**Kick-off memo: motorized pan-tilt camera bracket**

Installers in shops and warehouses want to re-aim fixed surveillance cameras from the control desk instead of from a ladder. We will make a motorized pan-tilt bracket for them, 20,000 a year. It is a cheap product and is bought on price.

**Camera.** Up to 2 kg, with its centre of gravity up to 30 mm above its mounting face and in line with its screw. Makes and widths vary. One 1/4-20 or M6 screw holds it from below; the head and washer can be 8 mm high and 12.7 mm across.

**Motion.** Pan at least 80° each way at 10°/s. Tilt at least 25° one way and 12° the other at 3°/s. On a shelf, the longer tilt raises the lens. The aim must hold with the power off.

**Mounting.** It stands on a level shelf or arm, or hangs under a level ceiling. All of these take four 4 mm countersunk screws on an 80 mm circle. One fitter on a ladder must be able to put it up without holding the camera while driving those screws.

**Size and mass.** No more than 105 mm high with the camera's seat level. Camera and leads aside, everything must move inside a 180 mm circle. No more than 500 g without the camera.

**Supply and control.** 12 V DC, with no more than 6.6 W for the head. The site's 2 A adapter also feeds the camera, which needs 1.25 A of it. Supply and camera both connect by 5.5 × 2.1 mm barrel connectors. Commands come over an RS485 pair on a two-pole, 3.81 mm pluggable terminal.

**Environment.** Dry indoor rooms with dust in the air.

Processes and suppliers are open.

# The design

**What a 2 kg camera asks of each axis**

I set the travel at ±90° of pan and +30/−15° of tilt, a little over the brief. Cameras differ in width, so the camera sits on a platform above everything else and not between the arms of a yoke. The platform's face is 34.8 mm above the tilt axis and its centre 23.5 mm behind it. The worst tilt load comes at +30°: 19.6 N × (23.5 cos 30° + 64.8 sin 30°) mm = 1.03 N m. The same moment tries to tip the head off its pan bearing.

A platform centred on the axis would need only 0.64 N m. Its load would change sides at level, though, and the camera would rock through the gear backlash. Set back, a camera in the platform's middle slot balances at −20°, outside the travel, so its weight keeps the teeth closed.

**Both motors ride in the turning head**

With the pan motor in the base, its five leads would have to cross the pan joint. I put both motors, the board and the cable inlet in the head instead, so nothing crosses the joint. The price is that the lead swings with the head and needs slack.

**A tilt drive that holds by itself**

Tilt needs a large reduction and must hold unpowered. One spur pair at 26:1, even with 12 teeth of module 0.6, needs a wheel of 94 mm radius, and the tilt axis is only 59.5 mm above the shelf. A single-start worm of module 1.25 gives 26:1 at 23.75 mm between centres. Its lead angle is atan(1.25/15) = 4.8°, so the load should not drive it back.

- **Motor:** a 35 mm geared stepper gives 0.009 × 25 × 0.62 = 0.14 N m. At the shaft that is 0.14 × 26 × 0.38 = 1.38 N m, a third over the need. A 28 mm motor gives 0.34 N m even at a crawl.
- **Teeth:** the hard stops are 54° apart, so a sector of five teeth (69°) is enough. The tooth force is 1.03 N m / 16.25 mm = 63 N. The acetal bears it as long as the camera is parked, so root stress and creep must be worked out.
- **Thrust:** a 686 and a 688 ball bearing take the worm's thrust, one on a shelf and the other under a ceiling. The motor's flats sit in a slot and pass torque only.
- **Frame:** one moulding, the worm housing, clamps the worm's bearings on the chassis and carries the shaft's bushes and the motor.

**Pan: rollers on a shelf, bearings under a ceiling**

The drum's skirt clears the base by 0.5 mm, and low pips take 0.2 mm of that. A lean of 0.3° would close the rest. Six 12 mm rollers at 53.8 mm radius therefore carry the drum. Camera and head weigh about 23 N, so their resultant falls 1.03 N m / 23 N = 45 mm from the axis, inside the rollers' hexagon (46.6 mm to its flats). With the camera's screw at the rear end of the middle slot it falls 48 mm out, and the pan bearings take the small rest.

Hung, the rollers cannot be counted on. Two 6800 bearings, 6.5 mm apart between centres, then take 1.03 N m / 6.5 mm = 158 N each.

With friction of 0.2 on the 2.4 mm axles, the rollers drag with 23 × 0.2 × 1.2/6 × 0.0538 = 0.05 N m. The 28 mm geared stepper gives 0.034 N m at most, too little to drive the head directly. Through 18 and 96 teeth it gives 0.024 × 5.33 × 0.9 = 0.12 N m at working speed. The pinion walks round a gear fixed to the base.

**Ends of travel**

Switches mark each end of travel and hard stops follow: 2.5° later in pan, 4.5° later in tilt. In pan a springy leaf of the fixed gear presses the switches, because their plungers have almost no stroke left. In tilt the overrun is 0.9 mm at a plunger with 1.2 mm left. Nose down, a heel of the sector meets the worm housing; nose up, the arms land on the housing's ledges.

At the upper stop the rear of the arched housing would leave under 4 mm below the platform. A 14 mm wide channel there leaves 8.2 mm for the camera screw's head.

**One fitter on a ladder**

A mounting plate goes up first on the four screws. The head follows: four unevenly spaced catches let it enter one way only, and a 32° twist locks it. A radial screw then enters a roofed fork, which is a second hold. The camera goes on last.

Under a ceiling the worst catch carries about 24/4 + 1030/54 = 25 N. At 2.4 mm from its root, on a section 12 mm wide and 2.3 mm thick, that is about 6 MPa before the notch at its 0.5 mm root radius. This load hangs for years, so the peak must still be compared with ABS's creep strength.

**Materials and processes at 20,000 a year**

This volume pays for moulds, and moulds put bosses, seats and catches into few pieces.

- **Base, housing, covers, arms:** painted ABS, mostly 2 mm thick. Drum and arch are one moulding; slides form its open flanks, which the covers close. The mounting plate is ABS too, unpainted.
- **Chassis and worm housing:** PA6-GF30, for stiffness round the bearings. Crush ribs in the pan bearings' seats take up moulding scatter.
- **Pan gear, sector, rollers:** acetal, moulded with their teeth and axles.
- **Spindle and tilt shaft:** turned aluminium 6061-T6. The worm is turned brass and the pan pinion sintered bronze.
- **Platform:** 1.5 mm aluminium 5052-H32. A progressive die suits the volume better than laser cutting and bending.

Motors, bearings, bushes, switches, screws and the finished pigtail are bought.

**Lead and board**

The trunk enters the rear wall through a snap-in strain relief. Its 12 × 10.8 mm hole passes the supply plug, so the pigtail arrives complete with its splitter and three ends. A hook on the worm housing keeps the supply leads away from the gears. The board carries the RS485 receiver, the driver for both motors and the tilt switches. The head draws 0.12 + 0.40 + 0.03 = 0.55 A.

**Order of assembly and service**

The chassis takes the pan bearings, spindle, pan motor, worm, worm housing, board, sector, shaft and tilt motor, and the tilt drive can be run on the bench. The whole unit then rises into the housing. The tilt shaft is 54.4 mm long to pass a 55.2 mm opening. Pigtail, pan switches, base, covers, arms and platform follow.

For service the lock screw comes out, the head twists off its plate, and one M5 screw frees the base. The caps over the arm screws are stuck on and need replacing once lifted.

**Check against the brief**

- **2 kg camera:** tooth strength open; torque met by calculation in the middle slot, 1.38 against 1.03 N m with the screw at its centre and 1.11 N m at its rear end. In the rear slot 2 kg needs 1.44 N m, so that slot is for lighter cameras.
- **Travel:** met, ±90° and +30/−15°.
- **Speed:** 10 and 3°/s on the motors' torque figures; to be tested under load.
- **Holding unpowered:** to be tested. The worm should hold tilt if its friction exceeds tan 4.8° × cos 20° = 0.08; only friction and the motor's detent hold pan, and the detent must be compared with the lead's pull.
- **Level mounting:** met on a shelf; open under a ceiling until the catches' creep is known. Pan has little to spare: a 3° slope adds 0.05 N m to the pan load and uses most of the margin.
- **Mounting screws and single fitter:** met, four countersunk 4.5 mm holes on an 80 mm circle in a plate that is fixed first.
- **Camera screw:** met, with 0.9 mm over the tallest head at +30° and 0.2 mm at the hard stop, which needs a tolerance sum.
- **Height:** met, 94.3 mm.
- **Swept circle:** met, about 160 mm at the arms' rear corners near full tilt.
- **Mass:** met by estimate. The rated mass is 415 g, and a sum of the pieces with the mounting plate gives 444 g; to be weighed.
- **Supply:** not shown. 12 V × 0.55 A = 6.6 W is the limit itself, with nothing for the coils' tolerance. Moving one axis at a time would draw 0.43 A, 5.2 W; the controller must be set so. Even 0.55 A leaves 1.45 A for the camera's 1.25 A.
- **Connectors and RS485:** met, 5.5 × 2.1 mm barrels and a two-pole, 3.81 mm terminal.
- **Dust:** to be tested. The drum overlaps a lip by 11 mm, but by only 5.5 mm at the six axle slots, at a 0.6 mm gap and with no gasket.
- **Cost:** not costed; pieces, moulds and assembly must be priced before release.

Two further weak spots remain. There is no slip clutch, so forcing the platform by hand can damage the tilt drive. That stays open: it needs a clutch, or teeth and stops proven against a hand's push. If a pan switch fails to stop the motor, its plunger sees up to 0.16 N m / 41 mm = 4 N; that needs a test.

design.py (build123d, millimetres) builds the pieces and their assembly, and ends with product, the parts list, where each made piece names the folder of its shop programs. Its other words: bodies: what moves as one, the first standing still; joins: how the copies of a body hold; joints: a tree, each at 0 in the pose drawn; stops: copies that meet at the end of a range; couples: gears, screws, belts and cables; followers: pushed along until they touch; cables: drawn only; order: each copy with the way it comes from, and how far; show: about six seconds of the product at work; stands: false if it is held, hung or bolted down; mounted: what a wall, door or bench holds; limbs: a latch, tab or flap that bends as part of its piece; carries: the load of its use; yearly: how many are made in a year; spec: the ratings, loads, sizes and flows of such a product; turn: leaves its place by turning; drives: what moves each axis; tools: tool points with their payload. Part 1 of 3:

FILE: design.py
"""Motorized pan-tilt camera bracket: 12 V, RS485, 2 kg payload.

The rounded nose of the housing looks toward -x. The whole housing pans on a spindle in the base;
the platform tilts on a shaft along y.
"""
import math

from build123d import *


def sin(angle):
    return math.sin(math.radians(angle))


def cos(angle):
    return math.cos(math.radians(angle))


def tan(angle):
    return math.tan(math.radians(angle))


def polar(radius, angle, aside=0.0):
    """The point at a radius and an angle, moved anticlockwise by aside."""
    return (radius * cos(angle) - aside * sin(angle), radius * sin(angle) + aside * cos(angle))


# Travel and rating
PAN_RANGE = (-90, 90)
TILT_RANGE = (-15, 30)  # positive lifts the nose
PAN_OVERRUN, TILT_OVERRUN = 2.5, 4.5  # from where a limit switch opens to the hard stop
TILT_STOPS = (TILT_RANGE[0] - TILT_OVERRUN, TILT_RANGE[1] + TILT_OVERRUN)
PAN_SPEED, TILT_SPEED = 10, 3  # degrees a second
PAYLOAD_KG, PAYLOAD_HEIGHT = 2, 30  # the camera, and its centre of gravity above the platform

# Mouldings in general
WALL = 2
DRAFT = 1
RIB_DRAFT = 0.6
RIB_T = 1.3
ROOT_R = 0.8
LEAD_IN = 0.3
BOSS_D, PILOT_D, PILOT_MOUTH_D, CLEAR_D = 5.8, 2.3, 2.4, 3.3  # for ST2.9 tapping screws
SMALL_BOSS_D, SMALL_PILOT_D, SMALL_CLEAR_D = 4.8, 1.7, 2.4  # for ST2.2 tapping screws
SEAT_PRESS = 0.09  # on the diameter of a moulded seat for a bearing or bush
CRUSH_COUNT, CRUSH_R, CRUSH_H = 12, 1, 0.2  # ribs in a ball bearing's seat, which give as the moulding's size scatters
KEY_PRESS = 0.04  # on the flats or the peg that key a moulded hub
M3, M3_PITCH, M3_CLEAR_D = 3, 0.5, 3.4
M5, M5_PITCH = 5, 0.8

# Base
BASE_D = 120
RING_H = 5.3
SEAM = 0.5
PIP_COUNT, PIP_W, PIP_H = 12, 1.5, 0.2  # the drum's skirt lands on them under an overload
DECK_R, DECK_TOP = 51.7, RING_H + WALL  # inside the rollers the deck is raised over the mounting plate
UNDER_Z = 0.4  # all but the rim stands clear of the shelf
LIP_R, LIP_T, LIP_TOP = 57.4, 1.5, 17  # labyrinth inside the skirt, and outer cheek of the rollers
BASE_BOSS_R, BASE_BOSS_TOP, WASHER_SEAT_R, WASHER_SEAT_Z = 10.5, 9.4, 8.2, 6  # takes the spindle and centres the pan gear
BASE_SCREW_L, BASE_WASHER_D, BASE_WASHER_T = 12, 15, 1.2  # M5; its washer seats on the spindle, so no plastic bears the screw's pull
BASE_RIB_COUNT, BASE_RIB_ANGLE = 8, 25
GEAR_PEG_D, GEAR_PEG_R, GEAR_PEG_H = 4, 20, 2.8  # takes the pan torque
BAYONET_RS, BAYONET_TURN = (22.6, 24.8), 32  # the wall that carries the catches; the head locks clockwise
CATCH_ANGLES = (60, 160, 255, 335)  # uneven, so the base enters one way only
CATCH_SPAN, CATCH_R, CATCH_TOP, CATCH_ROOT_R = 28, 29.2, 2.7, 0.5
LOCK_ANGLE = -20  # where the radial screw stands
LOCK_Z, LOCK_BOSS_W, LOCK_PROUD, LOCK_D, LOCK_L = RING_H / 2, 6, 0.8, 2.2, 16
LOCK_TIP_R = BASE_D / 2 + LOCK_PROUD - LOCK_L
LEAF_ANGLE = 45  # where the cam of the pan switches stands
PAN_STOP_RS, BASE_STOP_ANGLES, BASE_STOP_TOP = (30.2, 32.6), (4.5, 18), 14  # a curved wall on each side of that cam

# Mounting plate
PLATE_Z, PLATE_TOP = 0.1, 5  # it is shallower than the base by PLATE_Z, so the bayonet draws the base's rim on to the shelf
PLATE_BORE_R, GROOVE_R, PLATE_R = 25.2, 29.5, 32
ENTRY_SPAN, GROOVE_END, RAMP_H, RAMP_L = 30, 4.5, 0.6, 2.5
FORK_R, FORK_W, FORK_GAP = 49.2, 7, 2.6  # roofed over the lock screw, which is thus a second hold
MOUNT_PCD, MOUNT_HOLE_D, MOUNT_SINK_D, MOUNT_LUG_W, MOUNT_LUG_T = 80, 4.5, 9.4, 17, 4  # ISO 15065 countersinks for four 4 mm screws
POINTER_L = 7

# Housing
SKIRT_Z = RING_H + SEAM
DRUM_TOP = 20.5
PLINTH, PLINTH_R, PLINTH_TOP = 80, 10, 45.5
ARCH_W, ARCH_TOP, NOSE_R, TAIL_R = 60, 75.5, 21.5, 15
EDGE_R, ARCH_EDGE_R, DRUM_EDGE_R = 0.8, 1.2, 0.5
COVER_Y, COVER_T, COVER_GAP = 29.8, 2.2, 0.2
COVER_SCREW_D, COVER_SCREW_L, COVER_SCREW_SUNK = 2.2, 8, 0.1
COVER_SCREW_X, COVER_SCREW_ZS = 27, (50.5, 64)
COVER_SCREWS = [(side * COVER_SCREW_X, z) for side in (-1, 1) for z in COVER_SCREW_ZS]
COVER_BOSS_Y = 20.5  # inner end of the cover bosses
TOWERS, TOWER_TOP = [(25, 32.3), (32, -31), (-32, 31), (-9.5, -32.3)], 34  # chassis screws
INLET_Y, INLET_Z, INLET_D, INLET_FLATS = 22, 28, 12, 10.8  # cable inlet in the rear wall; it passes the supply plug
CHANNEL_ROOM, CHANNEL_W, CHANNEL_FLARE, CHANNEL_R = 8.2, 14, 15, 1.5  # in the rear shoulder, for the camera screw's head and washer at the upper stop
COVER_HOLE_D, COVER_COLLAR_L = 15.4, 3  # round the arm's hub

# Rollers on greased axles: they carry the drum under the camera's overhang, and the spindle centres it
ROLLER_COUNT, ROLLER_R, ROLLER_D, ROLLER_W = 6, 53.8, 12, 3
ROLLER_HUB_D, ROLLER_HUB_L, AXLE_D, AXLE_L, AXLE_PLAY = 4.4, 4, 2.4, 6.8, 0.3
ROLLER_Z = DRUM_TOP - WALL - ROLLER_D / 2
ROLLER_ANGLES = [360 * (k + 0.5) / ROLLER_COUNT for k in range(ROLLER_COUNT)]
CHEEK_R, CHEEK_W = 50.8, 7

# Arms and platform
HEIGHT = 94.3
TILT_Z = 59.5
ARM_Y, ARM_DEPTH, ARM_RIM = 40, 5.5, 2.2
ARM_R, ARM_L, ARM_TAIL_H, ARM_EDGE_R = 12.5, 72, 12, 0.5
ARM_H = HEIGHT - TILT_Z
CAP_D, CAP_T = 18.5, 0.5
ARM_HUB_D, ARM_HUB_Y, ARM_WELL_D, ARM_WELL_H, ARM_FLOOR = 14.4, 19.3, 9.6, 11, 1.8
PLATFORM_X = ARM_L / 2 - ARM_R
SHEET, BEND_R, SHEET_CORNER_R, NOTCH_R = 1.5, 1.5, 0.7, 0.5
FLANGE_H, FLANGE_Y = 8.8, ARM_Y - WALL
FLANGE_L = ARM_L - 2 * (ARM_RIM + 0.2)
PLATFORM_W = 2 * (ARM_Y - ARM_DEPTH - 0.2)
PLATFORM_SCREW_PITCH, PLATFORM_SCREW_DOWN = 50, 4.5
SEMS_L, SEMS_WASHERS = 8, 1.2  # M3 screws with captive washers; in the flanges they hold by three threads, and their tips stand out
SLOT_W, SLOT_PITCH = 6.6, 24  # for a 1/4-20 or M6 camera screw
SLOTS = [(-SLOT_PITCH, 18.5), (0, 15), (SLOT_PITCH, 18.5)]
TILT_LOAD_NM = 9.81 * PAYLOAD_KG * (PLATFORM_X * cos(TILT_RANGE[1]) + (ARM_H + PAYLOAD_HEIGHT) * sin(TILT_RANGE[1])) / 1000

# Gear teeth
PRESSURE_ANGLE = 20

# Pan drive, greased
PAN_MODULE, PAN_TEETH, PINION_TEETH, PAN_BACKLASH = 0.6, 96, 18, 0.06
PAN_EASE = 0.1  # added to the centre distance, for the mouldings' scatter
PEG_SLOT_L = 0.6  # the peg grips only the flanks of a radial slot, so that the boss alone centres the gear
PAN_GEAR_W, PAN_GEAR_HUB_RS, PAN_GEAR_RIM_R, PAN_GEAR_HOLE_D, PAN_GEAR_HOLE_R = 6.5, (13, 15), 26, 7, 20.5
LEAF_T, LEAF_H, LEAF_GAP, LEAF_HEAD_D, LEAF_R = 2.6, 6, 1.3, 4, 41.2  # the springy cam of the pan switches
LEAF_BEND = 3.5  # degrees that it gives in the whole overrun
PINION_Z, PINION_W, PINION_PLAY = 7.8, 6.8, 0.1
PINION_ANGLE, PAN_MOTOR_TURN = 205, 80
PINION_AT = polar(PAN_MODULE * (PAN_TEETH + PINION_TEETH) / 2 + PAN_EASE, PINION_ANGLE)
PAN_BEARING = (10, 19, 5, 12.9)  # 6800: bore, outside, width, inner ring
PAN_BEARING_ZS = (12.5, 19)
HUB_R, HUB_TOP = 11.5, PAN_BEARING_ZS[1] + PAN_BEARING[2]
SPINDLE_TOP, SPINDLE_SHOULDER_D, SPINDLE_FLANGE_D, SPINDLE_FLANGE_TOP = 26.3, 12.4, 25, 11.8
SPINDLE_SQUARE, SPINDLE_THREAD_L = 8, 13
CLIP_GROOVE_D, CLIP_GROOVE_W, CLIP_T = 9.6, 1.1, 1  # DIN 471, 10 mm

# Chassis
FLOOR_Z, FLOOR_TOP, FLOOR_GAP, CHASSIS_RIB_Z = 17, 19, 0.3, 15
CHASSIS_CORNER_R, CHASSIS_RIB_ANGLES, CHASSIS_RING_R = 9, (0, 90, 135, 180, 270, 315), 28
SADDLE_T, BEAM_T, BEAM_TOP = 2.4, 1.6, 32  # saddles under the worm's bearings, and beams from the tilt drive's posts to the towers
TOWER_D, TOWER_WELL_D = 9.8, 6.6
EAR_BOSS_Z, POST_PILOT_H, BOARD_POST_CORE_D, FOOT_POST_CORE_D = 13.3, 8, 3.4, 3
WIRE_NOTCHES, WIRE_NOTCH_W, WIRE_NOTCH_DEPTH = [(180, -11.5), (270, 10.5)], 4, 6  # side and place along it; the leads lie in with their plugs on
FLOOR_WINDOWS, FLOOR_WINDOW_D = [polar(21, 25), polar(21, -22), polar(21, 247)], 10
PAN_STOP_SPAN, PAN_STOP_Z = 13, 9

# Tilt drive, greased and without a slip clutch: the platform must not be forced by hand
TILT_MODULE, WHEEL_TEETH, SECTOR_TEETH, WORM_PITCH_D = 1.25, 26, 5, 15
TILT_BACKLASH = 0.1  # all of it comes off the worm
WHEEL_R, WHEEL_STEP = TILT_MODULE * WHEEL_TEETH / 2, 360 / WHEEL_TEETH
TILT_CENTRES = WHEEL_R + WORM_PITCH_D / 2
WORM_LEAD = math.pi * TILT_MODULE  # the lead angle is under 5 degrees: it holds the load unpowered
WORM_Y, WORM_Z = 10, TILT_Z - TILT_CENTRES
WORM_TIP_R, WORM_ROOT_R = WORM_PITCH_D / 2 + TILT_MODULE, WORM_PITCH_D / 2 - 1.25 * TILT_MODULE
WORM_GROOVE_FLOOR = WORM_LEAD / 2 + TILT_BACKLASH - 2 * 1.25 * TILT_MODULE * tan(PRESSURE_ANGLE)
WORM_L, WORM_NECK_D, WORM_STEP_D, WORM_STEP_X = 12, 9.6, 7.8, -7.5
WORM_END_X, WORM_SLOT_X, WORM_SLOT_W = 13.8, 7.6, 3.1
NEAR_BEARING, NEAR_X = (8, 16, 5, 10.6), 9.3  # 688: it takes the thrust under a ceiling
FAR_BEARING, FAR_X = (6, 13, 5, 8.2), -10.4  # 686: it takes the thrust on a shelf
NEAR_END, FAR_END = NEAR_X + NEAR_BEARING[2], FAR_X - FAR_BEARING[2]
SADDLES = [((NEAR_X + NEAR_END) / 2, NEAR_BEARING), ((FAR_X + FAR_END) / 2, FAR_BEARING)]
TILT_MOTOR_X, TILT_MOTOR_TURN = 16, 51

# Worm housing: one frame for the worm, the tilt shaft, the motor and the tilt switches' end of the board
FRAME_T = 2.2
FRAME_TOP = WORM_Z + FRAME_T
FRAME_FRONT = FAR_END - WALL
FRAME_OUTLINE = [(FRAME_FRONT, 0), (-16, -3.4), (-14, -4.9), (-10, -4.9), (-4.5, -10.5), (-4.5, -19), (1.8, -25.2), (9, -25.2), (TILT_MOTOR_X, -20),
                 (TILT_MOTOR_X, 31.4), (FRAME_FRONT, 31.4)]
FOOT_SCREWS = [(SADDLES[1][0], 28.2), (SADDLES[0][0], 28.2), (SADDLES[1][0], -1.8), (5, -22)]
FRAME_PEGS, FRAME_PEG_D, FRAME_PEG_L, FRAME_PEG_PLAY = [(SADDLES[1][0], 20.5), (SADDLES[0][0], -3)], 2.4, 2.8, 0.3
WORM_ROOM_R, HOOD_RS, SHOULDER_W = WORM_TIP_R + 0.5, (8.2, 11, 10.2), 1.2
WINDOW_Y, WINDOW_X = 1.8, 11
UPRIGHT_YS, UPRIGHT_R, POCKET_ZS = (12.2, 18.2), 8.2, (39.3, 44)
DOWN_STOP_Z, SKIRT_H, EAR_POST_L = 53, 6.6, 6.7
HOOK_X, HOOK_YS, HOOK_W, HOOK_T, HOOK_H = -1.5, (21, 25.5), 4, 1.5, 3  # keeps the supply leads outside the right upright

# Tilt sector and shaft
SECTOR_LEAN = 8.8  # of its middle tooth, from straight down toward the rear
SECTOR_ZS, SECTOR_WEB, SECTOR_WEB_R, SECTOR_R = (-1.7, 6.3), 2.4, 14.5, 18  # its faces lie so far from the worm's axis: a half throat, which draws from the mould
SECTOR_RIM_RS, SECTOR_SPAN = (12.2, 14.4), SECTOR_TEETH * WHEEL_STEP - 3
SECTOR_HUB_D, SECTOR_HUB_Y = 16, 12.05
HEEL_L, HEEL_T = 17.6, 3.5  # the lower stop; at the upper one the arms lie on the housing's ledges
FINGER_W, FINGER_T, FINGER_IN, FINGER_END_Y = 3.6, 3, 0.4, -9.2  # cams of the tilt switches
WORM_GROOVE_AT = WHEEL_R * math.radians(SECTOR_LEAN)  # where a groove crosses +y
SHAFT_D, SHAFT_PLAY, SHAFT_FLATS = 10, 0.15, 6  # half of the play goes as the bushes close in their tight seats
SHAFT_SEAT_D, SHAFT_SEAT_FLATS = 11.8, 10.5  # at its left end
SHAFT_THREAD_L, SHAFT_DRILL_L = 7, 9
SHAFT_END_Y = ARM_Y - ARM_WELL_H - ARM_FLOOR
BUSH_D, BUSH_L, BUSH_FLANGE_D, BUSH_FLANGE_T = 12, 7, 18, 1

# Geared steppers: can, its height, offset of the shaft, ear pitch, shaft length, reach of the wire cover
PAN_MOTOR = dict(can=28, high=19, offset=8, ears=35, shaft=10, box=17)
TILT_MOTOR = dict(can=35, high=21, offset=10, ears=42, shaft=8, box=20.5)
EAR_W, EAR_T, EAR_HOLE_D, MOTOR_BOSS_D, MOTOR_BOSS_H, WIRE_COVER_W = 7, 0.8, 4.2, 9, 1.5, 14.6
MOTOR_SHAFT_D, MOTOR_FLATS, MOTOR_FLATS_L = 5, 3, 6
PAN_MOTOR_NM, PAN_MOTOR_SLOW_NM = 0.024, 0.034  # at the 300 full steps a second of PAN_SPEED, and at 60
TILT_ROTOR_NM, TILT_GEARBOX, GEARBOX_EFFICIENCY = 0.009, 25, 0.62  # the rotor's pull-out torque at the 260 full steps a second of TILT_SPEED
TILT_MOTOR_NM = TILT_ROTOR_NM * TILT_GEARBOX * GEARBOX_EFFICIENCY
SPUR_EFFICIENCY, WORM_EFFICIENCY = 0.9, 0.38

# Pan limit switches, 12.8 x 6.5 x 5.8 with a pin plunger, which switches within 0.3 of its nominal place
SWITCH_L, SWITCH_H, SWITCH_T, SWITCH_BELOW, SWITCH_HOLE_PITCH, SWITCH_HOLE_D = 12.8, 6.5, 5.8, 1.5, 6.5, 2
SWITCH_SCREW_D, SWITCH_PILOT_D, SWITCH_PAD_W = 1.7, 1.3, 4
SWITCH_PIN_PITCH, SWITCH_PIN_L = 5.08, 3.5
PLUNGER_X, PLUNGER_D, PLUNGER_FREE, PLUNGER_TRAVEL = -1.5, 1.6, 5.9, 0.7
PLUNGER_PRESSED = 5.3  # the cam's face above the switch's holes at the end of travel; the switch opens at 5.5

# Tilt limit switches, 13.3 x 7 x 5.3 with a long stroke, which takes up the overrun; they switch within 0.2 of their nominal place
TILT_SWITCH_L, TILT_SWITCH_H, TILT_SWITCH_T, TILT_SWITCH_PIN, TILT_SWITCH_HOLE_D = 13.3, 7, 5.3, 0.6, 1
TILT_PLUNGER_X, TILT_PLUNGER_D, TILT_PLUNGER_FREE, TILT_PLUNGER_TRAVEL = -2.6, 1.7, 11.2, 2.1
TILT_PLUNGER_PRESSED = 10.3  # the cam's face above the board at the end of travel; the switch opens at 10.4

# Decoder board
BOARD_Z, BOARD_T = 41, 1.6
BOARD_TOP = BOARD_Z + BOARD_T
BOARD_OUTLINE = [(-36.5, -25.5), (-8.8, -25.5), (-8.8, -11.6), (8.8, -11.6), (8.8, -25.5), (15.4, -25.5), (15.4, 0.9), (-17.9, 0.9), (-17.9, 19.9),
                 (-11, 19.9), (-11, 26.5), (-36.5, 26.5), (-36.5, 14.5), (-32.5, 14.5), (-32.5, 9), (-36.5, 9)]
BOARD_CORNER_R, BOARD_HOLE_D = 1, 3.2
BOARD_BOSS, BOARD_REST, BOARD_POSTS = (0, -1.9), (14.5, -17.15), [(-21.2, 15.2), (-32.5, 4.3)]  # the first two on the worm housing, the posts on the chassis
BOARD_SCREWS = [BOARD_BOSS, *BOARD_POSTS]
CORED_POSTS = [(at, BOARD_Z, BOARD_POST_CORE_D) for at in BOARD_POSTS] + [(at, WORM_Z, FOOT_POST_CORE_D) for at in FOOT_SCREWS]  # of the chassis, with their tops
TILT_SWITCH_X, TILT_SWITCH_Y = 8.6, -7.5
XH_PITCH, XH_ENDS, XH_W, XH_FRONT, XH_H, XH_FLOOR, XH_PIN_D, XH_HOLE_D, XH_PLUG_TOP = 2.5, 4.9, 5.75, 2.35, 7, 2, 0.64, 0.95, 9.8  # JST XH
SOCKETS = {"supply": (4, (-17.7, 23.35), 0), "pan motor": (5, (-12, -18.4), 270), "tilt motor": (5, (12.3, -18.4), 270),
           "left limit": (2, (-21, -17.5), 180), "right limit": (2, (-27.5, 12.5), 270)}  # poles, place, turn

TRUNK_D, BRANCH_D, CORE_D = 4.6, 3.5, 1
SPLITTER_AT, SPLITTER_TURN, SPLITTER_DIP, SPLITTER_L, SPLITTER_D = (110.8, -54.6, 20.2), -95.5, 24, 33.5, 14.4
PLUG_AT, PLUG_TURN, PLUG_L, PLUG_D = (-13.8, -65.5, 5.5), -50.5, 40.5, 10.8
JACK_AT, JACK_TURN, JACK_L, JACK_D = (-20.3, -77.6, 5.4), -49, 39, 10.6
HEADER_AT, HEADER_TURN, HEADER_L, HEADER_W, HEADER_H = (-17.8, -97.2, 4.5), -46.5, 20, 10.8, 8.8
HEADER_END_W, HEADER_END_H = 6.5, 7.5
BARREL_D, BARREL_BORE, BARREL_L = 5.5, 2.1, 11  # DC barrel 5.5 x 2.1
TERMINAL_PITCH, TERMINAL_W, TERMINAL_H, TERMINAL_OUT, TERMINAL_PIN = 3.81, 8, 8.4, 6, 0.8  # pluggable terminal, 3.81 mm
FLAG_AT, FLAG_TURN, FLAG_L, FLAG_W = (45.6, -132.6, 5.8), 0, 36, 12.5

UP = (Align.CENTER, Align.CENTER, Align.MIN)
DOWN = (Align.CENTER, Align.CENTER, Align.MAX)


# ---------------------------------------------------------------- shared sketches and sizes

def wall_x(z):
    """Half the length of the housing at a height."""
    return PLINTH / 2 - (z - DRUM_TOP) * tan(DRAFT)


def arch_outline(inset, bottom):
    """The housing from the side, inset from its skin."""
    low, top = wall_x(bottom) - inset, ARCH_TOP - inset
    high = wall_x(top) - inset
    with BuildSketch() as side:
        Polygon((-low, bottom), (low, bottom), (high, top), (-high, top), align=None)
        nose, tail = side.vertices().group_by(Axis.Y)[-1].sort_by(Axis.X)
        fillet(nose, NOSE_R - inset)
        fillet(side.vertices().sort_by_distance(tail)[0], TAIL_R - inset)
    return side.sketch


def fan(inner, outer, span, middle=0.0):
    """A piece of a ring."""
    a, b = middle - span / 2, middle + span / 2
    with BuildSketch() as ring:
        with BuildLine():
            ThreePointArc(polar(outer, a), polar(outer, middle), polar(outer, b))
            Line(polar(outer, b), polar(inner, b))
            ThreePointArc(polar(inner, b), polar(inner, middle), polar(inner, a))
            Line(polar(inner, a), polar(outer, a))
        make_face()
    return ring.sketch


def two_flats(d, flats):
    """A circle with two flats, which face along y."""
    with BuildSketch() as key:
        Circle(d / 2)
        Rectangle(2 * d, flats, mode=Mode.INTERSECT)
    return key.sketch


def taper_key(d, flats, z_from, z_to):
    """Two flats, which face along x, on a seat that narrows toward z_to by a bore's draft: a moulded hub bears on it all along."""
    with BuildPart() as key:
        with BuildSketch(Plane.XY.offset(z_from)):
            add(two_flats(d, flats), rotation=90)
        extrude(amount=z_to - z_from, taper=RIB_DRAFT)
    return key.part


def four_flats(d, flats):
    """A square with its corners turned off."""
    with BuildSketch() as key:
        Circle(d / 2)
        Rectangle(flats, flats, mode=Mode.INTERSECT)
    return key.sketch


def involute_gear(module, teeth, backlash):
    """A full gear with a tooth on +x."""
    pitch = module * teeth / 2
    base, root, tip = pitch * cos(PRESSURE_ANGLE), pitch - 1.25 * module, pitch + module

    def involute(r):
        roll = math.acos(base / r)
        return math.degrees(math.tan(roll) - roll)

    def half(r):
        return 90 / teeth - math.degrees(backlash / 2 / pitch) + involute(pitch) - involute(max(r, base))

    foot = max(root, base)
    flank = [foot, (foot + tip) / 2, tip]
    step = 360 / teeth
    with BuildSketch() as gear:
        with BuildLine(mode=Mode.PRIVATE) as tooth:
            for side in (-1, 1):
                ThreePointArc(*[polar(r, side * half(r)) for r in flank])
                if root < base:
                    Line(polar(root, side * half(root)), polar(base, side * half(base)))
            ThreePointArc(polar(tip, -half(tip)), polar(tip, 0), polar(tip, half(tip)))
            ThreePointArc(polar(root, half(root)), polar(root, step / 2), polar(root, step - half(root)))
        add(Face(Wire([edge.rotate(Axis.Z, k * step) for k in range(teeth) for edge in tooth.edges()])))
    return gear.sketch


def turned(*points):
    """A solid of revolution about z from (radius, z) points."""
    with BuildPart() as body:
        with BuildSketch(Plane.XZ):
            Polygon(*points, align=None)
        revolve(axis=Axis.Z)
    return body.part


def post(d, z_from, z_to, draft=RIB_DRAFT):
    """A drafted round post: d at z_from, thinner toward z_to."""
    thin = d / 2 - abs(z_to - z_from) * tan(draft)
    return turned((0, z_from), (d / 2, z_from), (thin, z_to), (0, z_to))


def rib(start, end, t, z_from, z_to):
    """A drafted rib between two points: t at z_from, thinner toward z_to."""
    with BuildPart() as wall:
        with BuildSketch(Plane.XY.offset(z_from)):
            SlotCenterPoint((Vector(start) + Vector(end)) / 2, end, t)
        extrude(amount=z_to - z_from, taper=RIB_DRAFT)
    return wall.part


def ear_places(motor):
    return [(side * motor["ears"] / 2, -motor["offset"], 0) for side in (-1, 1)]


def xy(location):
    return (location.position.X, location.position.Y)


# Where the units stand
PAN_MOTOR_PLACE = Pos(*PINION_AT, FLOOR_TOP) * Rot(0, 0, PAN_MOTOR_TURN - 180) * Rot(180, 0, 0)
PAN_EARS = [xy(PAN_MOTOR_PLACE * Pos(at)) for at in ear_places(PAN_MOTOR)]
WORM_PLACE = Pos(0, WORM_Y, WORM_Z) * Rot(0, 90, 0) * Rot(0, 0, 90)  # z along the worm, y up
TILT_MOTOR_PLACE = WORM_PLACE * Pos(0, 0, TILT_MOTOR_X) * Rot(0, 0, TILT_MOTOR_TURN) * Rot(180, 0, 0)
LOWER_EAR, UPPER_EAR = ((TILT_MOTOR_PLACE * Pos(at)).position for at in ear_places(TILT_MOTOR))
AXIS_PLACE = Pos(0, 0, TILT_Z) * Rot(90, 0, 0)  # z along the tilt shaft toward the left arm, y up

PAN_ENDS = [(LEAF_ANGLE - PAN_RANGE[0], 1), (LEAF_ANGLE - PAN_RANGE[1], -1)]  # the leaf at each end of travel, and the way it came
PAN_SWITCH_R, PAN_SWITCH_ASIDE = LEAF_R + PLUNGER_X, LEAF_HEAD_D / 2 + PLUNGER_PRESSED
PAN_STOP_TURN = PAN_OVERRUN + BASE_STOP_ANGLES[1] + PAN_STOP_SPAN / 2 - math.degrees((FLOOR_Z - DECK_TOP) * tan(RIB_DRAFT) / PAN_STOP_RS[0])
PAN_SWITCH_PLACES = [Pos(*polar(PAN_SWITCH_R, angle, way * PAN_SWITCH_ASIDE), CHASSIS_RIB_Z - SWITCH_T / 2) * Rot(0, 0, angle + 180)
                     * Rot(90 - 90 * way, 0, 0) * Pos(0, 0, -SWITCH_T / 2) for angle, way in PAN_ENDS]
PAN_SWITCH_SCREWS, PAN_SWITCH_PEGS = ([polar(PAN_SWITCH_R + side * SWITCH_HOLE_PITCH / 2, angle, way * PAN_SWITCH_ASIDE) for angle, way in PAN_ENDS]
                                      for side in (-1, 1))
TILT_SWITCH_PLACES = [Pos(side * TILT_SWITCH_X, TILT_SWITCH_Y, BOARD_TOP) * Rot(0, 0, 90 + 90 * side) for side in (1, -1)]
FINGER_DROP = TILT_Z - BOARD_TOP - TILT_PLUNGER_PRESSED  # its underside lies level at the end of travel, so far under the axis
FINGER_PLACES = [Rot(0, 0, end) * Pos(side * (TILT_SWITCH_X - TILT_PLUNGER_X - FINGER_IN),
                                      FINGER_T / 2 - FINGER_DROP - (WORM_Y - SECTOR_ZS[0] - TILT_SWITCH_Y) * tan(RIB_DRAFT))
                 for side, end in zip((1, -1), reversed(TILT_RANGE))]  # on the sector
SOCKET_PLACES = {name: Pos(*at, BOARD_TOP) * Rot(0, 0, turn) for name, (_, at, turn) in SOCKETS.items()}


def pole_places(poles):
    return [((k - (poles - 1) / 2) * XH_PITCH, 0) for k in range(poles)]


# ---------------------------------------------------------------- base

def catch_windows():
    """The openings in the deck over the catches; they round each catch's root."""
    inner, lean = BAYONET_RS[1] - 0.1, (DECK_TOP - CATCH_TOP) * tan(RIB_DRAFT)
    with BuildPart() as windows:
        for angle in CATCH_ANGLES:
            with BuildSketch(Plane.XZ.rotated((0, 0, angle - CATCH_SPAN / 2))) as section:
                Polygon((inner, CATCH_TOP), (GROOVE_R, CATCH_TOP), (GROOVE_R, DECK_TOP), (inner - lean, DECK_TOP), align=None)
                fillet(section.vertices().sort_by_distance((inner, CATCH_TOP))[0], CATCH_ROOT_R)
            revolve(axis=Axis.Z, revolution_arc=CATCH_SPAN)
    return windows.part


def pan_stop(span, middle, z_from, z_to):
    """A curved wall that takes the blow along its length; it is thinner toward z_to."""
    inner, outer = PAN_STOP_RS
    with BuildPart() as wall:
        for z in (z_from, z_to):
            thin = abs(z - z_from) * tan(RIB_DRAFT)
            with BuildSketch(Plane.XY.offset(z)):
                add(fan(inner + thin, outer - thin, span - 2 * math.degrees(thin / inner), middle))
        loft(ruled=True)
    return wall.part


def lock_pilot():
    """The lock screw's stepped hole, along +x."""
    with BuildPart() as pilot:
        with Locations(Location((BASE_D / 2, 0, LOCK_Z), (0, 90, 0))):
            add([post(SMALL_CLEAR_D, 0, -2 * WALL), post(SMALL_PILOT_D + 0.1, -2 * WALL, FORK_R - BASE_D / 2)])
    return pilot.part


def make_base():
    """The fixed ring and deck; its lock screw lies along +x."""
    rim, (inner, outer), leaf = BASE_D / 2, BAYONET_RS, LEAF_ANGLE - LOCK_ANGLE
    lean, lip_lean, thin = RING_H * tan(DRAFT), (LIP_TOP - RING_H) * tan(DRAFT), RING_H * tan(RIB_DRAFT)
    with BuildPart() as base:
        add(turned((rim, 0), (rim - lean, RING_H), (LIP_R, RING_H), (LIP_R - lip_lean, LIP_TOP), (LIP_R - LIP_T + lip_lean, LIP_TOP), (LIP_R - LIP_T, RING_H),
                   (DECK_R, RING_H), (DECK_R, DECK_TOP), (BASE_BOSS_R, DECK_TOP), (BASE_BOSS_R, BASE_BOSS_TOP - LEAD_IN), (BASE_BOSS_R - LEAD_IN, BASE_BOSS_TOP),
                   (0, BASE_BOSS_TOP), (0, WASHER_SEAT_Z), (WASHER_SEAT_R, WASHER_SEAT_Z), (WASHER_SEAT_R + lean, RING_H), (DECK_R - WALL, RING_H),
                   (DECK_R - WALL, RING_H - WALL), (rim - WALL - lean, RING_H - WALL), (rim - WALL, 0)))
        for a, b in (BAYONET_RS, (WASHER_SEAT_R + lean, WASHER_SEAT_R + WALL)):  # two ring walls and the ribs between them
            add(turned((a, RING_H), (a + thin, UNDER_Z), (b - thin, UNDER_Z), (b, RING_H)))
        with PolarLocations(0, BASE_RIB_COUNT, BASE_RIB_ANGLE):
            add(rib((WASHER_SEAT_R + 1, 0), (inner + 1, 0), RIB_T, RING_H, UNDER_Z))
        with BuildSketch(Plane.XY.offset(UNDER_Z)):  # bayonet catches and the lock screw's boss
            for angle in CATCH_ANGLES:
                add(fan(outer - 1, CATCH_R, CATCH_SPAN, angle))
            with Locations(((DECK_R + rim) / 2 - 0.75 * WALL, 0)):
                Rectangle(rim - DECK_R + WALL / 2, LOCK_BOSS_W)
        extrude(amount=RING_H - WALL - UNDER_Z)
        add([catch_windows(), lock_pilot()], mode=Mode.SUBTRACT)
        with BuildSketch(Plane.XY.offset(WASHER_SEAT_Z)):  # the spindle's square
            add(four_flats(PAN_BEARING[0] + 0.05, SPINDLE_SQUARE + 0.05))
        extrude(amount=BASE_BOSS_TOP - WASHER_SEAT_Z, mode=Mode.SUBTRACT)
        chamfer(base.faces().filter_by_position(Axis.Z, BASE_BOSS_TOP - 0.01, BASE_BOSS_TOP + 0.01)[0].inner_wires()[0].edges(), 0.4)
        with Locations((*polar(GEAR_PEG_R, leaf + 180), DECK_TOP)):
            Cylinder(GEAR_PEG_D / 2, GEAR_PEG_H, align=UP)
        chamfer(base.edges(Select.LAST).sort_by(Axis.Z)[-1], 0.6)
        with BuildSketch(Plane.XY.offset(RING_H)):
            with PolarLocations(rim - 1.1, PIP_COUNT):
                Rectangle(1.8, PIP_W)
        extrude(amount=PIP_H)
        near, far = BASE_STOP_ANGLES
        add([pan_stop(far - near, leaf + side * (near + far) / 2, DECK_TOP, BASE_STOP_TOP) for side in (-1, 1)])
        with BuildSketch(Plane.XY.offset(DECK_TOP)):  # inner cheeks of the rollers
            with PolarLocations(CHEEK_R, ROLLER_COUNT, ROLLER_ANGLES[0]):
                Rectangle(LIP_T, CHEEK_W)
        extrude(amount=LIP_TOP - DECK_TOP, taper=DRAFT)
        slot = (AXLE_D + AXLE_PLAY) / 2
        for angle in ROLLER_ANGLES:  # the axles lie at the bottom of deep slots, which the drum closes
            with BuildSketch(Plane.YZ.rotated((0, 0, angle)).offset(CHEEK_R - LIP_T)):
                with Locations((0, ROLLER_Z + AXLE_PLAY / 2)):
                    Circle(slot)
                    Polygon((-slot, 0), (slot, 0), (slot + LEAD_IN, ROLLER_D / 2), (-slot - LEAD_IN, ROLLER_D / 2), align=None)
            extrude(amount=rim - CHEEK_R, mode=Mode.SUBTRACT)
    return base.part


def bayonet_entries():
    """The gaps in the mounting plate's lip, through which the catches enter."""
    with BuildPart() as entries:
        with BuildSketch(Plane.XY.offset(CATCH_TOP)):
            for angle in CATCH_ANGLES:
                add(fan(PLATE_BORE_R - 1, GROOVE_R, ENTRY_SPAN, angle + BAYONET_TURN))
        extrude(amount=PLATE_TOP - CATCH_TOP, taper=-5 * DRAFT)
    return entries.part


def fork_hollows():
    """The fork's slot, on whose floor the lock screw's tip bears as a set screw does, and the hollow behind it."""
    with BuildPart() as hollows:
        with BuildSketch(Plane.XY.offset(PLATE_Z)):
            for start, end in ((LOCK_TIP_R, FORK_R + 1), (PLATE_R, LOCK_TIP_R - WALL)):
                with Locations((start, 0)):
                    Rectangle(end - start, FORK_GAP, align=(Align.MIN, Align.CENTER))
        extrude(amount=LOCK_Z + LOCK_D / 2 + 0.05 - PLATE_Z, taper=RIB_DRAFT)
    return hollows.part


def make_mounting_plate():
    """Screwed to a level shelf, arm or ceiling first. The head is set on with its lock screw toward the pointer, turned clockwise by its ring and locked;
    the camera goes on last."""
    lean = PLATE_TOP * tan(DRAFT)
    with BuildPart() as plate:
        add(turned((GROOVE_R, PLATE_Z), (PLATE_R, PLATE_Z), (PLATE_R - lean, PLATE_TOP), (PLATE_BORE_R + LEAD_IN, PLATE_TOP), (PLATE_BORE_R, CATCH_TOP), (GROOVE_R, CATCH_TOP)))
        with BuildSketch(Plane.XY.offset(PLATE_Z)):  # one end wall stops the twist at the lock screw's fork, the other bars the wrong way
            for angle in CATCH_ANGLES:
                for middle in (angle - (CATCH_SPAN + GROOVE_END) / 2, angle + BAYONET_TURN + (ENTRY_SPAN + GROOVE_END) / 2):
                    add(fan(PLATE_BORE_R, GROOVE_R + 1, GROOVE_END, middle))
        extrude(amount=CATCH_TOP - PLATE_Z)
        add(bayonet_entries(), mode=Mode.SUBTRACT)
        for angle in CATCH_ANGLES:  # a ramp leads each catch under the lip
            with BuildSketch(Plane.YZ.rotated((0, 0, angle + BAYONET_TURN - ENTRY_SPAN / 2)).offset(PLATE_BORE_R - 1)):
                Polygon((-RAMP_L, CATCH_TOP), (0, CATCH_TOP), (0, CATCH_TOP + RAMP_H), align=None)
            extrude(amount=GROOVE_R - PLATE_BORE_R + 0.85, mode=Mode.SUBTRACT)
        with BuildPart() as lugs:
            with BuildSketch(Plane.XY.offset(PLATE_Z)):
                with PolarLocations((PLATE_BORE_R + MOUNT_PCD / 2) / 2, 4, 45 - LOCK_ANGLE):
                    SlotCenterToCenter(MOUNT_PCD / 2 - PLATE_BORE_R, MOUNT_LUG_W)
                add(fan(GROOVE_R, LOCK_TIP_R - WALL, 45 + LOCK_ANGLE, (-45 - LOCK_ANGLE) / 2))  # ties the fork to the nearest lug
            extrude(amount=MOUNT_LUG_T, taper=DRAFT)
            with BuildSketch(Plane.XY.offset(PLATE_Z)):
                Rectangle(FORK_R, FORK_W, align=(Align.MIN, Align.CENTER))
            extrude(amount=PLATE_TOP - PLATE_Z, taper=DRAFT)
            with BuildSketch(Plane.XY.offset(PLATE_Z)):  # pointer
                Polygon(*[polar(r, BAYONET_TURN, aside) for r, aside in ((GROOVE_R, -4), (PLATE_R + POINTER_L, -0.4), (PLATE_R + POINTER_L, 0.4), (GROOVE_R, 4))], align=None)
            extrude(amount=WALL)
            Hole(GROOVE_R + 1)
        add(fork_hollows(), mode=Mode.SUBTRACT)
        with Locations((0, 0, PLATE_Z + MOUNT_LUG_T)), PolarLocations(MOUNT_PCD / 2, 4, 45 - LOCK_ANGLE):
            CounterSinkHole(MOUNT_HOLE_D / 2, MOUNT_SINK_D / 2, counter_sink_angle=90)
    return plate.part


def make_roller():
    """Along z from its middle, with its axle moulded on."""
    with BuildPart() as roller:
        Cylinder(AXLE_D / 2, AXLE_L)
        chamfer(roller.edges().filter_by(GeomType.CIRCLE), 0.2)
        Cylinder(ROLLER_HUB_D / 2, ROLLER_HUB_L)
        Cylinder(ROLLER_D / 2, ROLLER_W)
    return roller.part


def leaf_slot():
    """The slot in the pan gear where its leaf swings; the pinion never comes there."""
    with BuildPart() as slot:
        with BuildSketch(Plane.XY.offset(PAN_GEAR_W)):
            with Locations((PAN_GEAR_HUB_RS[1], 0)):
                RectangleRounded(LEAF_R, LEAF_T + 2 * LEAF_GAP, 1, align=(Align.MIN, Align.CENTER))
        extrude(amount=-PAN_GEAR_W, taper=-RIB_DRAFT)
    return slot.part


def make_pan_gear():
    """Centred by the base's boss, keyed by its peg and shut in by the spindle's flange; the pinion walks round it. Its leaf, along +x, presses the pan switches."""
    (bore, hub), step, root = PAN_GEAR_HUB_RS, 360 / PAN_TEETH, PAN_MODULE * (PAN_TEETH / 2 - 1.25)
    lean = (PAN_GEAR_W - WALL) * tan(2 * DRAFT)
    with BuildPart() as gear:
        with BuildSketch():  # a tooth faces the pinion
            add(involute_gear(PAN_MODULE, PAN_TEETH, PAN_BACKLASH), rotation=PINION_ANGLE - LEAF_ANGLE)
            add(fan(root - 0.1, LEAF_R, 4 * step, (PINION_ANGLE - LEAF_ANGLE) % step - step / 2), mode=Mode.SUBTRACT)
            with Locations(*[polar(PAN_GEAR_HOLE_R, side * angle) for side in (-1, 1) for angle in (45, 90, 135)]):
                Circle(PAN_GEAR_HOLE_D / 2, mode=Mode.SUBTRACT)
            with Locations((-GEAR_PEG_R, 0)):
                SlotCenterToCenter(PEG_SLOT_L, GEAR_PEG_D - KEY_PRESS, mode=Mode.SUBTRACT)
            Circle(BASE_BOSS_R + 0.03, mode=Mode.SUBTRACT)
        extrude(amount=PAN_GEAR_W)
        with BuildPart(mode=Mode.SUBTRACT) as hollow:
            add(turned((hub, WALL), (PAN_GEAR_RIM_R - lean, WALL), (PAN_GEAR_RIM_R, PAN_GEAR_W), (hub - lean, PAN_GEAR_W)))
            fillet(hollow.edges().group_by(Axis.Z)[0].filter_by(GeomType.CIRCLE), ROOT_R)
            add(post(2 * bore, PAN_GEAR_W, WALL, DRAFT))
        add(leaf_slot(), mode=Mode.SUBTRACT)
        add(rib((hub - 0.5, 0), (LEAF_R, 0), LEAF_T, PAN_GEAR_W, PAN_GEAR_W - LEAF_H))
        with Locations((LEAF_R, 0)):
            add(post(LEAF_HEAD_D, PAN_GEAR_W, PAN_GEAR_W - LEAF_H))
    return gear.part


def make_spindle():
    """In the product's heights; its square stands in the base, and one screw from below holds it."""
    seat, flange = PAN_BEARING[0] / 2, SPINDLE_FLANGE_D / 2
    with BuildPart() as spindle:
        add(turned((0, BASE_BOSS_TOP), (flange, BASE_BOSS_TOP), (flange, SPINDLE_FLANGE_TOP - LEAD_IN), (flange - LEAD_IN, SPINDLE_FLANGE_TOP),
                   (SPINDLE_SHOULDER_D / 2, SPINDLE_FLANGE_TOP), (SPINDLE_SHOULDER_D / 2, PAN_BEARING_ZS[0]), (seat, PAN_BEARING_ZS[0]), (seat, HUB_TOP),
                   (CLIP_GROOVE_D / 2, HUB_TOP), (CLIP_GROOVE_D / 2, HUB_TOP + CLIP_GROOVE_W), (seat, HUB_TOP + CLIP_GROOVE_W), (seat, SPINDLE_TOP - LEAD_IN),
                   (seat - LEAD_IN, SPINDLE_TOP), (0, SPINDLE_TOP)))
        with BuildPart():
            add(turned((0, WASHER_SEAT_Z), (seat - LEAD_IN, WASHER_SEAT_Z), (seat, WASHER_SEAT_Z + LEAD_IN), (seat, BASE_BOSS_TOP), (0, BASE_BOSS_TOP)))
            Box(SPINDLE_SQUARE, SPINDLE_SQUARE, SPINDLE_TOP, align=UP, mode=Mode.INTERSECT)
        Hole((M5 - M5_PITCH) / 2)
        with Locations((0, 0, WASHER_SEAT_Z)):
            Cylinder(M5 / 2, SPINDLE_THREAD_L, align=UP, mode=Mode.SUBTRACT)
    return spindle.part


# ---------------------------------------------------------------- housing

def screw_channel(inset):
    """The channel in the rear shoulder, inset from its skin; its floor is parallel to the platform at the upper stop."""
    floor = ARM_H - SHEET - CHANNEL_ROOM - inset
    half, depth = CHANNEL_W / 2 + inset * tan(45 - CHANNEL_FLARE / 2), TAIL_R
    with BuildPart() as channel:
        with BuildSketch(Location((0, 0, TILT_Z), (0, TILT_STOPS[1], 0)) * Plane.YZ.location) as section:
            Polygon((-half, floor), (half, floor), (half + depth * tan(CHANNEL_FLARE), floor + depth), (-half - depth * tan(CHANNEL_FLARE), floor + depth), align=None)
            fillet(section.vertices().group_by(Axis.Y)[0], CHANNEL_R + inset)
        extrude(amount=PLINTH / 2)
    return channel.part


def housing_room():
    """The inside that opens downward: drum, plinth and the middle of the arch."""
    mouth, ledge = DRUM_TOP - WALL, PLINTH_TOP - WALL
    with BuildPart() as room:
        add(post(BASE_D - 2 * WALL, SKIRT_Z, mouth, DRAFT))
        fillet(room.edges().sort_by(Axis.Z)[-1], DRUM_EDGE_R)
        with BuildSketch(Plane.XY.offset(mouth)):
            RectangleRounded(2 * (wall_x(mouth) - WALL), 2 * (wall_x(mouth) - WALL), PLINTH_R - WALL)
        extrude(amount=ledge - mouth, taper=DRAFT)
        with BuildPart() as arch:
            with BuildSketch(Plane.XZ):
                add(arch_outline(WALL, ledge))
            extrude(amount=ARCH_W / 2, both=True)
            sill, lean = COVER_Y - COVER_T, (ARCH_TOP - PLINTH_TOP) * tan(DRAFT)
            half = [(sill, ledge), (sill, PLINTH_TOP), (COVER_BOSS_Y + lean / 2, PLINTH_TOP), (COVER_BOSS_Y - lean / 2, ARCH_TOP)]
            with BuildSketch(Plane.YZ):
                Polygon(*half, *[(-y, z) for y, z in reversed(half)], align=None)
            extrude(amount=PLINTH, both=True, mode=Mode.INTERSECT)
            add(screw_channel(WALL), mode=Mode.SUBTRACT)
    return room.part


def side_opening():
    """The opening in the left flank that a cover closes."""
    depth = ARCH_W / 2 - COVER_BOSS_Y + 1
    with BuildPart() as opening:
        for y, inset in ((ARCH_W / 2, WALL), (ARCH_W / 2 - depth, WALL + depth * tan(RIB_DRAFT))):
            with BuildSketch(Plane.XZ.offset(y)):
                add(arch_outline(inset, PLINTH_TOP))
        loft(ruled=True)
    return opening.part


def cover_bosses():
    """Four screw bosses behind the left cover, webbed to the end walls and to each other."""
    low, high = COVER_SCREW_ZS
    with BuildPart() as bosses:
        with BuildSketch(Plane.XZ.offset(COVER_BOSS_Y - 1)) as frame:
            with Locations(*COVER_SCREWS):
                Circle(SMALL_BOSS_D / 2)
            with Locations(*[(side * COVER_SCREW_X, (low + high) / 2) for side in (-1, 1)]):
                Rectangle(RIB_T, high - low)
            with Locations(*[(math.copysign((COVER_SCREW_X + PLINTH / 2) / 2, x), z) for x, z in COVER_SCREWS]):
                Rectangle(PLINTH / 2 - COVER_SCREW_X, RIB_T)
        extrude(amount=COVER_Y - COVER_T - COVER_BOSS_Y + 1, taper=RIB_DRAFT)
    return bosses.part


def make_housing():
    """Drum, plinth and arch in one moulding, in the product's heights."""
    ledge = PLINTH_TOP - WALL
    with BuildPart() as housing:
        add(post(BASE_D, SKIRT_Z, DRUM_TOP, DRAFT))
        fillet(housing.edges().sort_by(Axis.Z)[-1], DRUM_EDGE_R)
        with BuildPart() as plinth:
            with BuildSketch(Plane.XY.offset(DRUM_TOP)):
                RectangleRounded(PLINTH, PLINTH, PLINTH_R)
            extrude(amount=PLINTH_TOP - DRUM_TOP, taper=DRAFT)
            fillet(plinth.edges().group_by(Axis.Z)[-1], EDGE_R)
        with BuildPart() as arch:
            with BuildSketch(Plane.XZ):
                add(arch_outline(0, ledge))
            extrude(amount=ARCH_W / 2, both=True)
            fillet([e for e in arch.edges() if abs(e.center().Y) > 1 and e.center().Z > ledge + 1], ARCH_EDGE_R)
            add(screw_channel(0), mode=Mode.SUBTRACT)
        opening = side_opening() - cover_bosses()
        add([opening, opening.mirror(Plane.XZ)], mode=Mode.SUBTRACT)
        add(housing_room(), mode=Mode.SUBTRACT)
        with BuildSketch(Plane.XZ):
            with Locations(*COVER_SCREWS):
                Circle(SMALL_PILOT_D / 2)
        extrude(amount=ARCH_W / 2, both=True, mode=Mode.SUBTRACT)
        for x, y in TOWERS:  # chassis bosses under the ledges, each tied to the side wall
            with BuildSketch(Plane.XY.offset(ledge)):
                with Locations((x, y)):
                    Circle(BOSS_D / 2)
                    Rectangle(RIB_T, PLINTH / 2 - WALL + 0.5 - abs(y), rotation=0 if y > 0 else 180, align=(Align.CENTER, Align.MIN))
            extrude(amount=TOWER_TOP - ledge, taper=RIB_DRAFT)
        with Locations(*TOWERS):
            add(post(PILOT_MOUTH_D, TOWER_TOP, ledge), mode=Mode.SUBTRACT)
        with BuildSketch(Plane.YZ.offset(PLINTH / 2)):
            with Locations((INLET_Y, INLET_Z)):
                add(two_flats(INLET_D, INLET_FLATS))
        extrude(amount=-2 * WALL, mode=Mode.SUBTRACT)
    return housing.part


def make_left_cover():
    """Its outer face lies on z = 0, the tilt axis on z."""
    with BuildPart() as cover:
        with BuildSketch(Plane.XY.offset(-COVER_T)):
            with Locations((0, -TILT_Z)):
                add(arch_outline(WALL + COVER_GAP, PLINTH_TOP + COVER_GAP))
        extrude(amount=COVER_T)
        chamfer(cover.edges().group_by(Axis.Z)[-1], 0.2)
        add(post(COVER_HOLE_D + 2 * RIB_T, -COVER_T, -COVER_T - COVER_COLLAR_L, DRAFT))  # collar against dust
        add(post(COVER_HOLE_D, 0, -COVER_T - COVER_COLLAR_L), mode=Mode.SUBTRACT)
        with Locations(*[(x, z - TILT_Z) for x, z in COVER_SCREWS]):
            CounterSinkHole(SMALL_CLEAR_D / 2, 2.3, counter_sink_angle=90)
    return cover.part

def make_right_cover():
    with BuildPart() as cover:
        add(make_left_cover())
        mirror(about=Plane.XY, mode=Mode.REPLACE)
    return cover.part


# ---------------------------------------------------------------- chassis and drives

def make_chassis():
    """Carries the pan bearings, both drives and the board; in the product's heights."""
    size, corner = PLINTH - 2 * (WALL + FLOOR_GAP), CHASSIS_CORNER_R
    seat, hub_foot = (PAN_BEARING[1] - SEAT_PRESS) / 2, PAN_BEARING_ZS[0]
    right_front, right_rear, left_front, left_rear = FOOT_SCREWS
    with BuildPart() as chassis:
        with BuildSketch(Plane.XY.offset(FLOOR_Z)):
            RectangleRounded(size, size, corner)
        extrude(amount=FLOOR_TOP - FLOOR_Z, taper=DRAFT)
        with BuildSketch(Plane.XY.offset(CHASSIS_RIB_Z)):  # rim, ribs and the pads of the pan switches
            RectangleRounded(size, size, corner)
            RectangleRounded(size - 2 * RIB_T, size - 2 * RIB_T, corner - RIB_T, mode=Mode.SUBTRACT)
            add(fan(CHASSIS_RING_R - RIB_T, CHASSIS_RING_R, 270, 45))
            for angle in CHASSIS_RIB_ANGLES:
                Rectangle(size / 2 if angle % 90 == 0 else CHASSIS_RING_R - 0.5, RIB_T, rotation=angle, align=(Align.MIN, Align.CENTER))
            for angle, way in PAN_ENDS:
                with Locations(polar(PAN_SWITCH_R, angle, way * PAN_SWITCH_ASIDE)):
                    SlotCenterToCenter(SWITCH_HOLE_PITCH, SWITCH_PAD_W, rotation=angle)
        extrude(amount=FLOOR_Z - CHASSIS_RIB_Z)
        add(post(2 * HUB_R, FLOOR_TOP, HUB_TOP))
        add(post(2 * HUB_R, FLOOR_Z, hub_foot))
        with Locations(*TOWERS):
            add(post(TOWER_D, FLOOR_TOP, TOWER_TOP, DRAFT))
        with Locations(*FOOT_SCREWS):
            add(post(BOSS_D + 0.3, FLOOR_TOP, WORM_Z))
        with Locations(*FRAME_PEGS):
            add(post(FRAME_PEG_D + FRAME_PEG_PLAY + 2 * RIB_T, FLOOR_TOP, WORM_Z))
        with Locations(*BOARD_POSTS):
            add(post(BOSS_D + 0.4, FLOOR_TOP, BOARD_Z))
        add([rib(a, b, SADDLE_T, FLOOR_TOP, WORM_Z) for a, b in ((left_front, right_front), (FRAME_PEGS[1], right_rear))])
        add([rib(a, b, BEAM_T, FLOOR_TOP, BEAM_TOP) for a, b in ((TOWERS[2], right_front), (right_front, right_rear), (right_rear, TOWERS[0]), (left_rear, TOWERS[1]))])
        add(rib(left_rear, (0, 0), BEAM_T, FLOOR_TOP, HUB_TOP))
        for x, bearing in SADDLES:
            with Locations(WORM_PLACE * Pos(0, 0, x)):
                Cylinder(bearing[1] / 2, bearing[2], mode=Mode.SUBTRACT)
        with Locations(*PAN_EARS):
            add(post(BOSS_D, FLOOR_Z, EAR_BOSS_Z))
        add([pan_stop(PAN_STOP_SPAN, angle + way * PAN_STOP_TURN, FLOOR_Z, PAN_STOP_Z) for angle, way in PAN_ENDS])
        with Locations(*[(*at, CHASSIS_RIB_Z) for at in PAN_SWITCH_PEGS]):
            Cylinder(SWITCH_HOLE_D / 2 - 0.05, SWITCH_T / 2, align=DOWN)
        with Locations(*PAN_SWITCH_SCREWS):
            Hole(SWITCH_PILOT_D / 2)
        add(turned((0, hub_foot), (seat + LEAD_IN, hub_foot), (seat - 1, hub_foot + 1 + LEAD_IN), (seat - 1, HUB_TOP - 1 - LEAD_IN), (seat + LEAD_IN, HUB_TOP), (0, HUB_TOP)),
            mode=Mode.SUBTRACT)
        with BuildSketch(*[Plane.XY.offset(z) for z in PAN_BEARING_ZS]):  # bearing seats
            Circle(seat + CRUSH_H)
            with PolarLocations(seat + CRUSH_R, CRUSH_COUNT):
                Circle(CRUSH_R, mode=Mode.SUBTRACT)
        extrude(amount=PAN_BEARING[2], mode=Mode.SUBTRACT)
        with Locations(*TOWERS):
            add(post(TOWER_WELL_D, CHASSIS_RIB_Z, TOWER_TOP - WALL), mode=Mode.SUBTRACT)
            Hole(CLEAR_D / 2)
        for place, top, d in CORED_POSTS:
            with Locations(place):
                add(post(d, CHASSIS_RIB_Z, top - POST_PILOT_H, DRAFT), mode=Mode.SUBTRACT)
                add(post(PILOT_MOUTH_D, top, top - POST_PILOT_H), mode=Mode.SUBTRACT)
        with Locations(*FRAME_PEGS):
            add(post(FRAME_PEG_D + FRAME_PEG_PLAY, WORM_Z, FLOOR_TOP), mode=Mode.SUBTRACT)
        with Locations(*PAN_EARS):
            Hole(PILOT_D / 2)
        with BuildSketch(Plane.XY.offset(CHASSIS_RIB_Z)):
            with Locations(PINION_AT):
                Circle(MOTOR_BOSS_D / 2 + 0.1)
            for side, along in WIRE_NOTCHES:
                with Locations(polar(size / 2, side, along)):
                    SlotOverall(2 * WIRE_NOTCH_DEPTH, WIRE_NOTCH_W, rotation=side)
            with Locations(*FLOOR_WINDOWS):
                Circle(FLOOR_WINDOW_D / 2)
        extrude(amount=FLOOR_TOP - CHASSIS_RIB_Z, mode=Mode.SUBTRACT)
    return chassis.part


def pinion_outline():
    """A gap between two teeth lies on +x."""
    with BuildSketch() as outline:
        add(involute_gear(PAN_MODULE, PINION_TEETH, PAN_BACKLASH), rotation=180 / PINION_TEETH)
    return outline.sketch


def make_pan_pinion():
    """Driven by the motor's flats and kept by retaining compound, for the gearbox bears no pressing."""
    with BuildPart() as pinion:
        with BuildSketch():
            add(pinion_outline())
            add(two_flats(MOTOR_SHAFT_D + PINION_PLAY, MOTOR_FLATS + PINION_PLAY), mode=Mode.SUBTRACT)
        extrude(amount=PINION_W)
    return pinion.part


def worm_room():
    """Round the worm and its bearings, in the product's place; the shoulder at each end touches the outer ring only."""
    near, far, half = NEAR_BEARING[1] / 2, FAR_BEARING[1] / 2, WORM_L / 2 + 1
    with BuildPart() as room:
        with Locations(WORM_PLACE):
            add(turned((0, FAR_END - LEAD_IN), (far - SHOULDER_W - LEAD_IN, FAR_END - LEAD_IN), (far - SHOULDER_W, FAR_END), (far, FAR_END), (far, FAR_X),
                       (WORM_ROOM_R, -half), (WORM_ROOM_R, half), (near, NEAR_X), (near, NEAR_END), (near - SHOULDER_W, NEAR_END),
                       (near - SHOULDER_W - LEAD_IN, NEAR_END + LEAD_IN), (0, NEAR_END + LEAD_IN)))
    return room.part


def between_uprights(left):
    """The drafted room from y = left to the right upright."""
    high = 2 * TILT_CENTRES
    lean = high * tan(RIB_DRAFT)
    with BuildPart() as room:
        with BuildSketch(Plane.YZ):
            Polygon((left, WORM_Z), (UPRIGHT_YS[0], WORM_Z), (UPRIGHT_YS[0] + lean, WORM_Z + high), (left - lean, WORM_Z + high), align=None)
        extrude(amount=PLINTH / 2, both=True)
    return room.part


def sector_window():
    """The opening in the hood through which the sector reaches the worm."""
    land = WORM_Z + NEAR_BEARING[1] / 2 + 0.6
    with BuildPart() as window:
        with BuildSketch(Plane.XZ):
            Polygon((FAR_X, WORM_Z), (WINDOW_X, WORM_Z), (WINDOW_X + 0.1, land), (TILT_MOTOR_X, land + 4), (FAR_X - 0.15, land + 4), align=None)
        extrude(amount=-2 * WORM_Y)
        add(between_uprights(WINDOW_Y), mode=Mode.INTERSECT)
    return window.part


def upright_pocket(side):
    """Cored from outside, under the bush's boss on the left (-1) or right (1)."""
    front, floor, outer = FRAME_T - UPRIGHT_R, POCKET_ZS[side > 0], UPRIGHT_YS[1]
    rear = TILT_MOTOR_X - FRAME_T if side > 0 else -front
    with BuildPart() as pocket:
        with BuildSketch(Plane.XZ.offset(-side * outer)) as outline:
            with Locations((front, floor)):
                Rectangle(rear - front, UPPER_EAR.Z - BOSS_D / 2 - floor, align=(Align.MIN, Align.MIN))
            with Locations((0, TILT_Z)):
                Circle(UPRIGHT_R, mode=Mode.SUBTRACT)
            fillet(outline.vertices(), ROOT_R)
        extrude(amount=side * (outer - UPRIGHT_YS[0] - FRAME_T), taper=DRAFT)
    return pocket.part


def bush_seats():
    seat, (inner, outer) = (BUSH_D - SEAT_PRESS) / 2, UPRIGHT_YS
    with BuildPart() as seats:
        with Locations(AXIS_PLACE, AXIS_PLACE * Rot(180, 0, 0)):
            add(turned((0, inner), (seat, inner), (seat, outer - LEAD_IN), (seat + LEAD_IN, outer), (0, outer)))
    return seats.part


def motor_holes():
    """The pilot for the tilt motor's boss, and those for its screws."""
    with BuildPart() as holes:
        with Locations(TILT_MOTOR_PLACE):
            Cylinder(MOTOR_BOSS_D / 2 + 0.05, TILT_MOTOR_X - NEAR_END - LEAD_IN, align=UP)
            with Locations(ear_places(TILT_MOTOR)[0]):
                Cylinder(PILOT_D / 2, EAR_POST_L, align=UP)
            with Locations(ear_places(TILT_MOTOR)[1]):
                Cylinder(PILOT_D / 2, TILT_MOTOR_X - UPRIGHT_R, align=UP)
    return holes.part


def ear_post_core():
    """Hollows the post of the motor's lower ear from above."""
    with BuildPart() as core:
        with BuildSketch(Plane.XY.offset(FRAME_TOP)):
            with Locations((TILT_MOTOR_X - EAR_POST_L / 2, LOWER_EAR.Y)):
                RectangleRounded(EAR_POST_L - 2 * BEAM_T, BOSS_D - 2 * BEAM_T + 0.3, 0.5)
        extrude(amount=LOWER_EAR.Z + BOSS_D / 2 - FRAME_TOP, taper=RIB_DRAFT)
    return core.part


def hook_window():
    """Under the hook's roof, through the plate."""
    with BuildPart() as window:
        with Locations((HOOK_X, HOOK_YS[0], WORM_Z)):
            Box(HOOK_W, HOOK_YS[1] - HOOK_YS[0], FRAME_T + HOOK_H, align=(Align.CENTER, Align.MIN, Align.MIN))
    return window.part
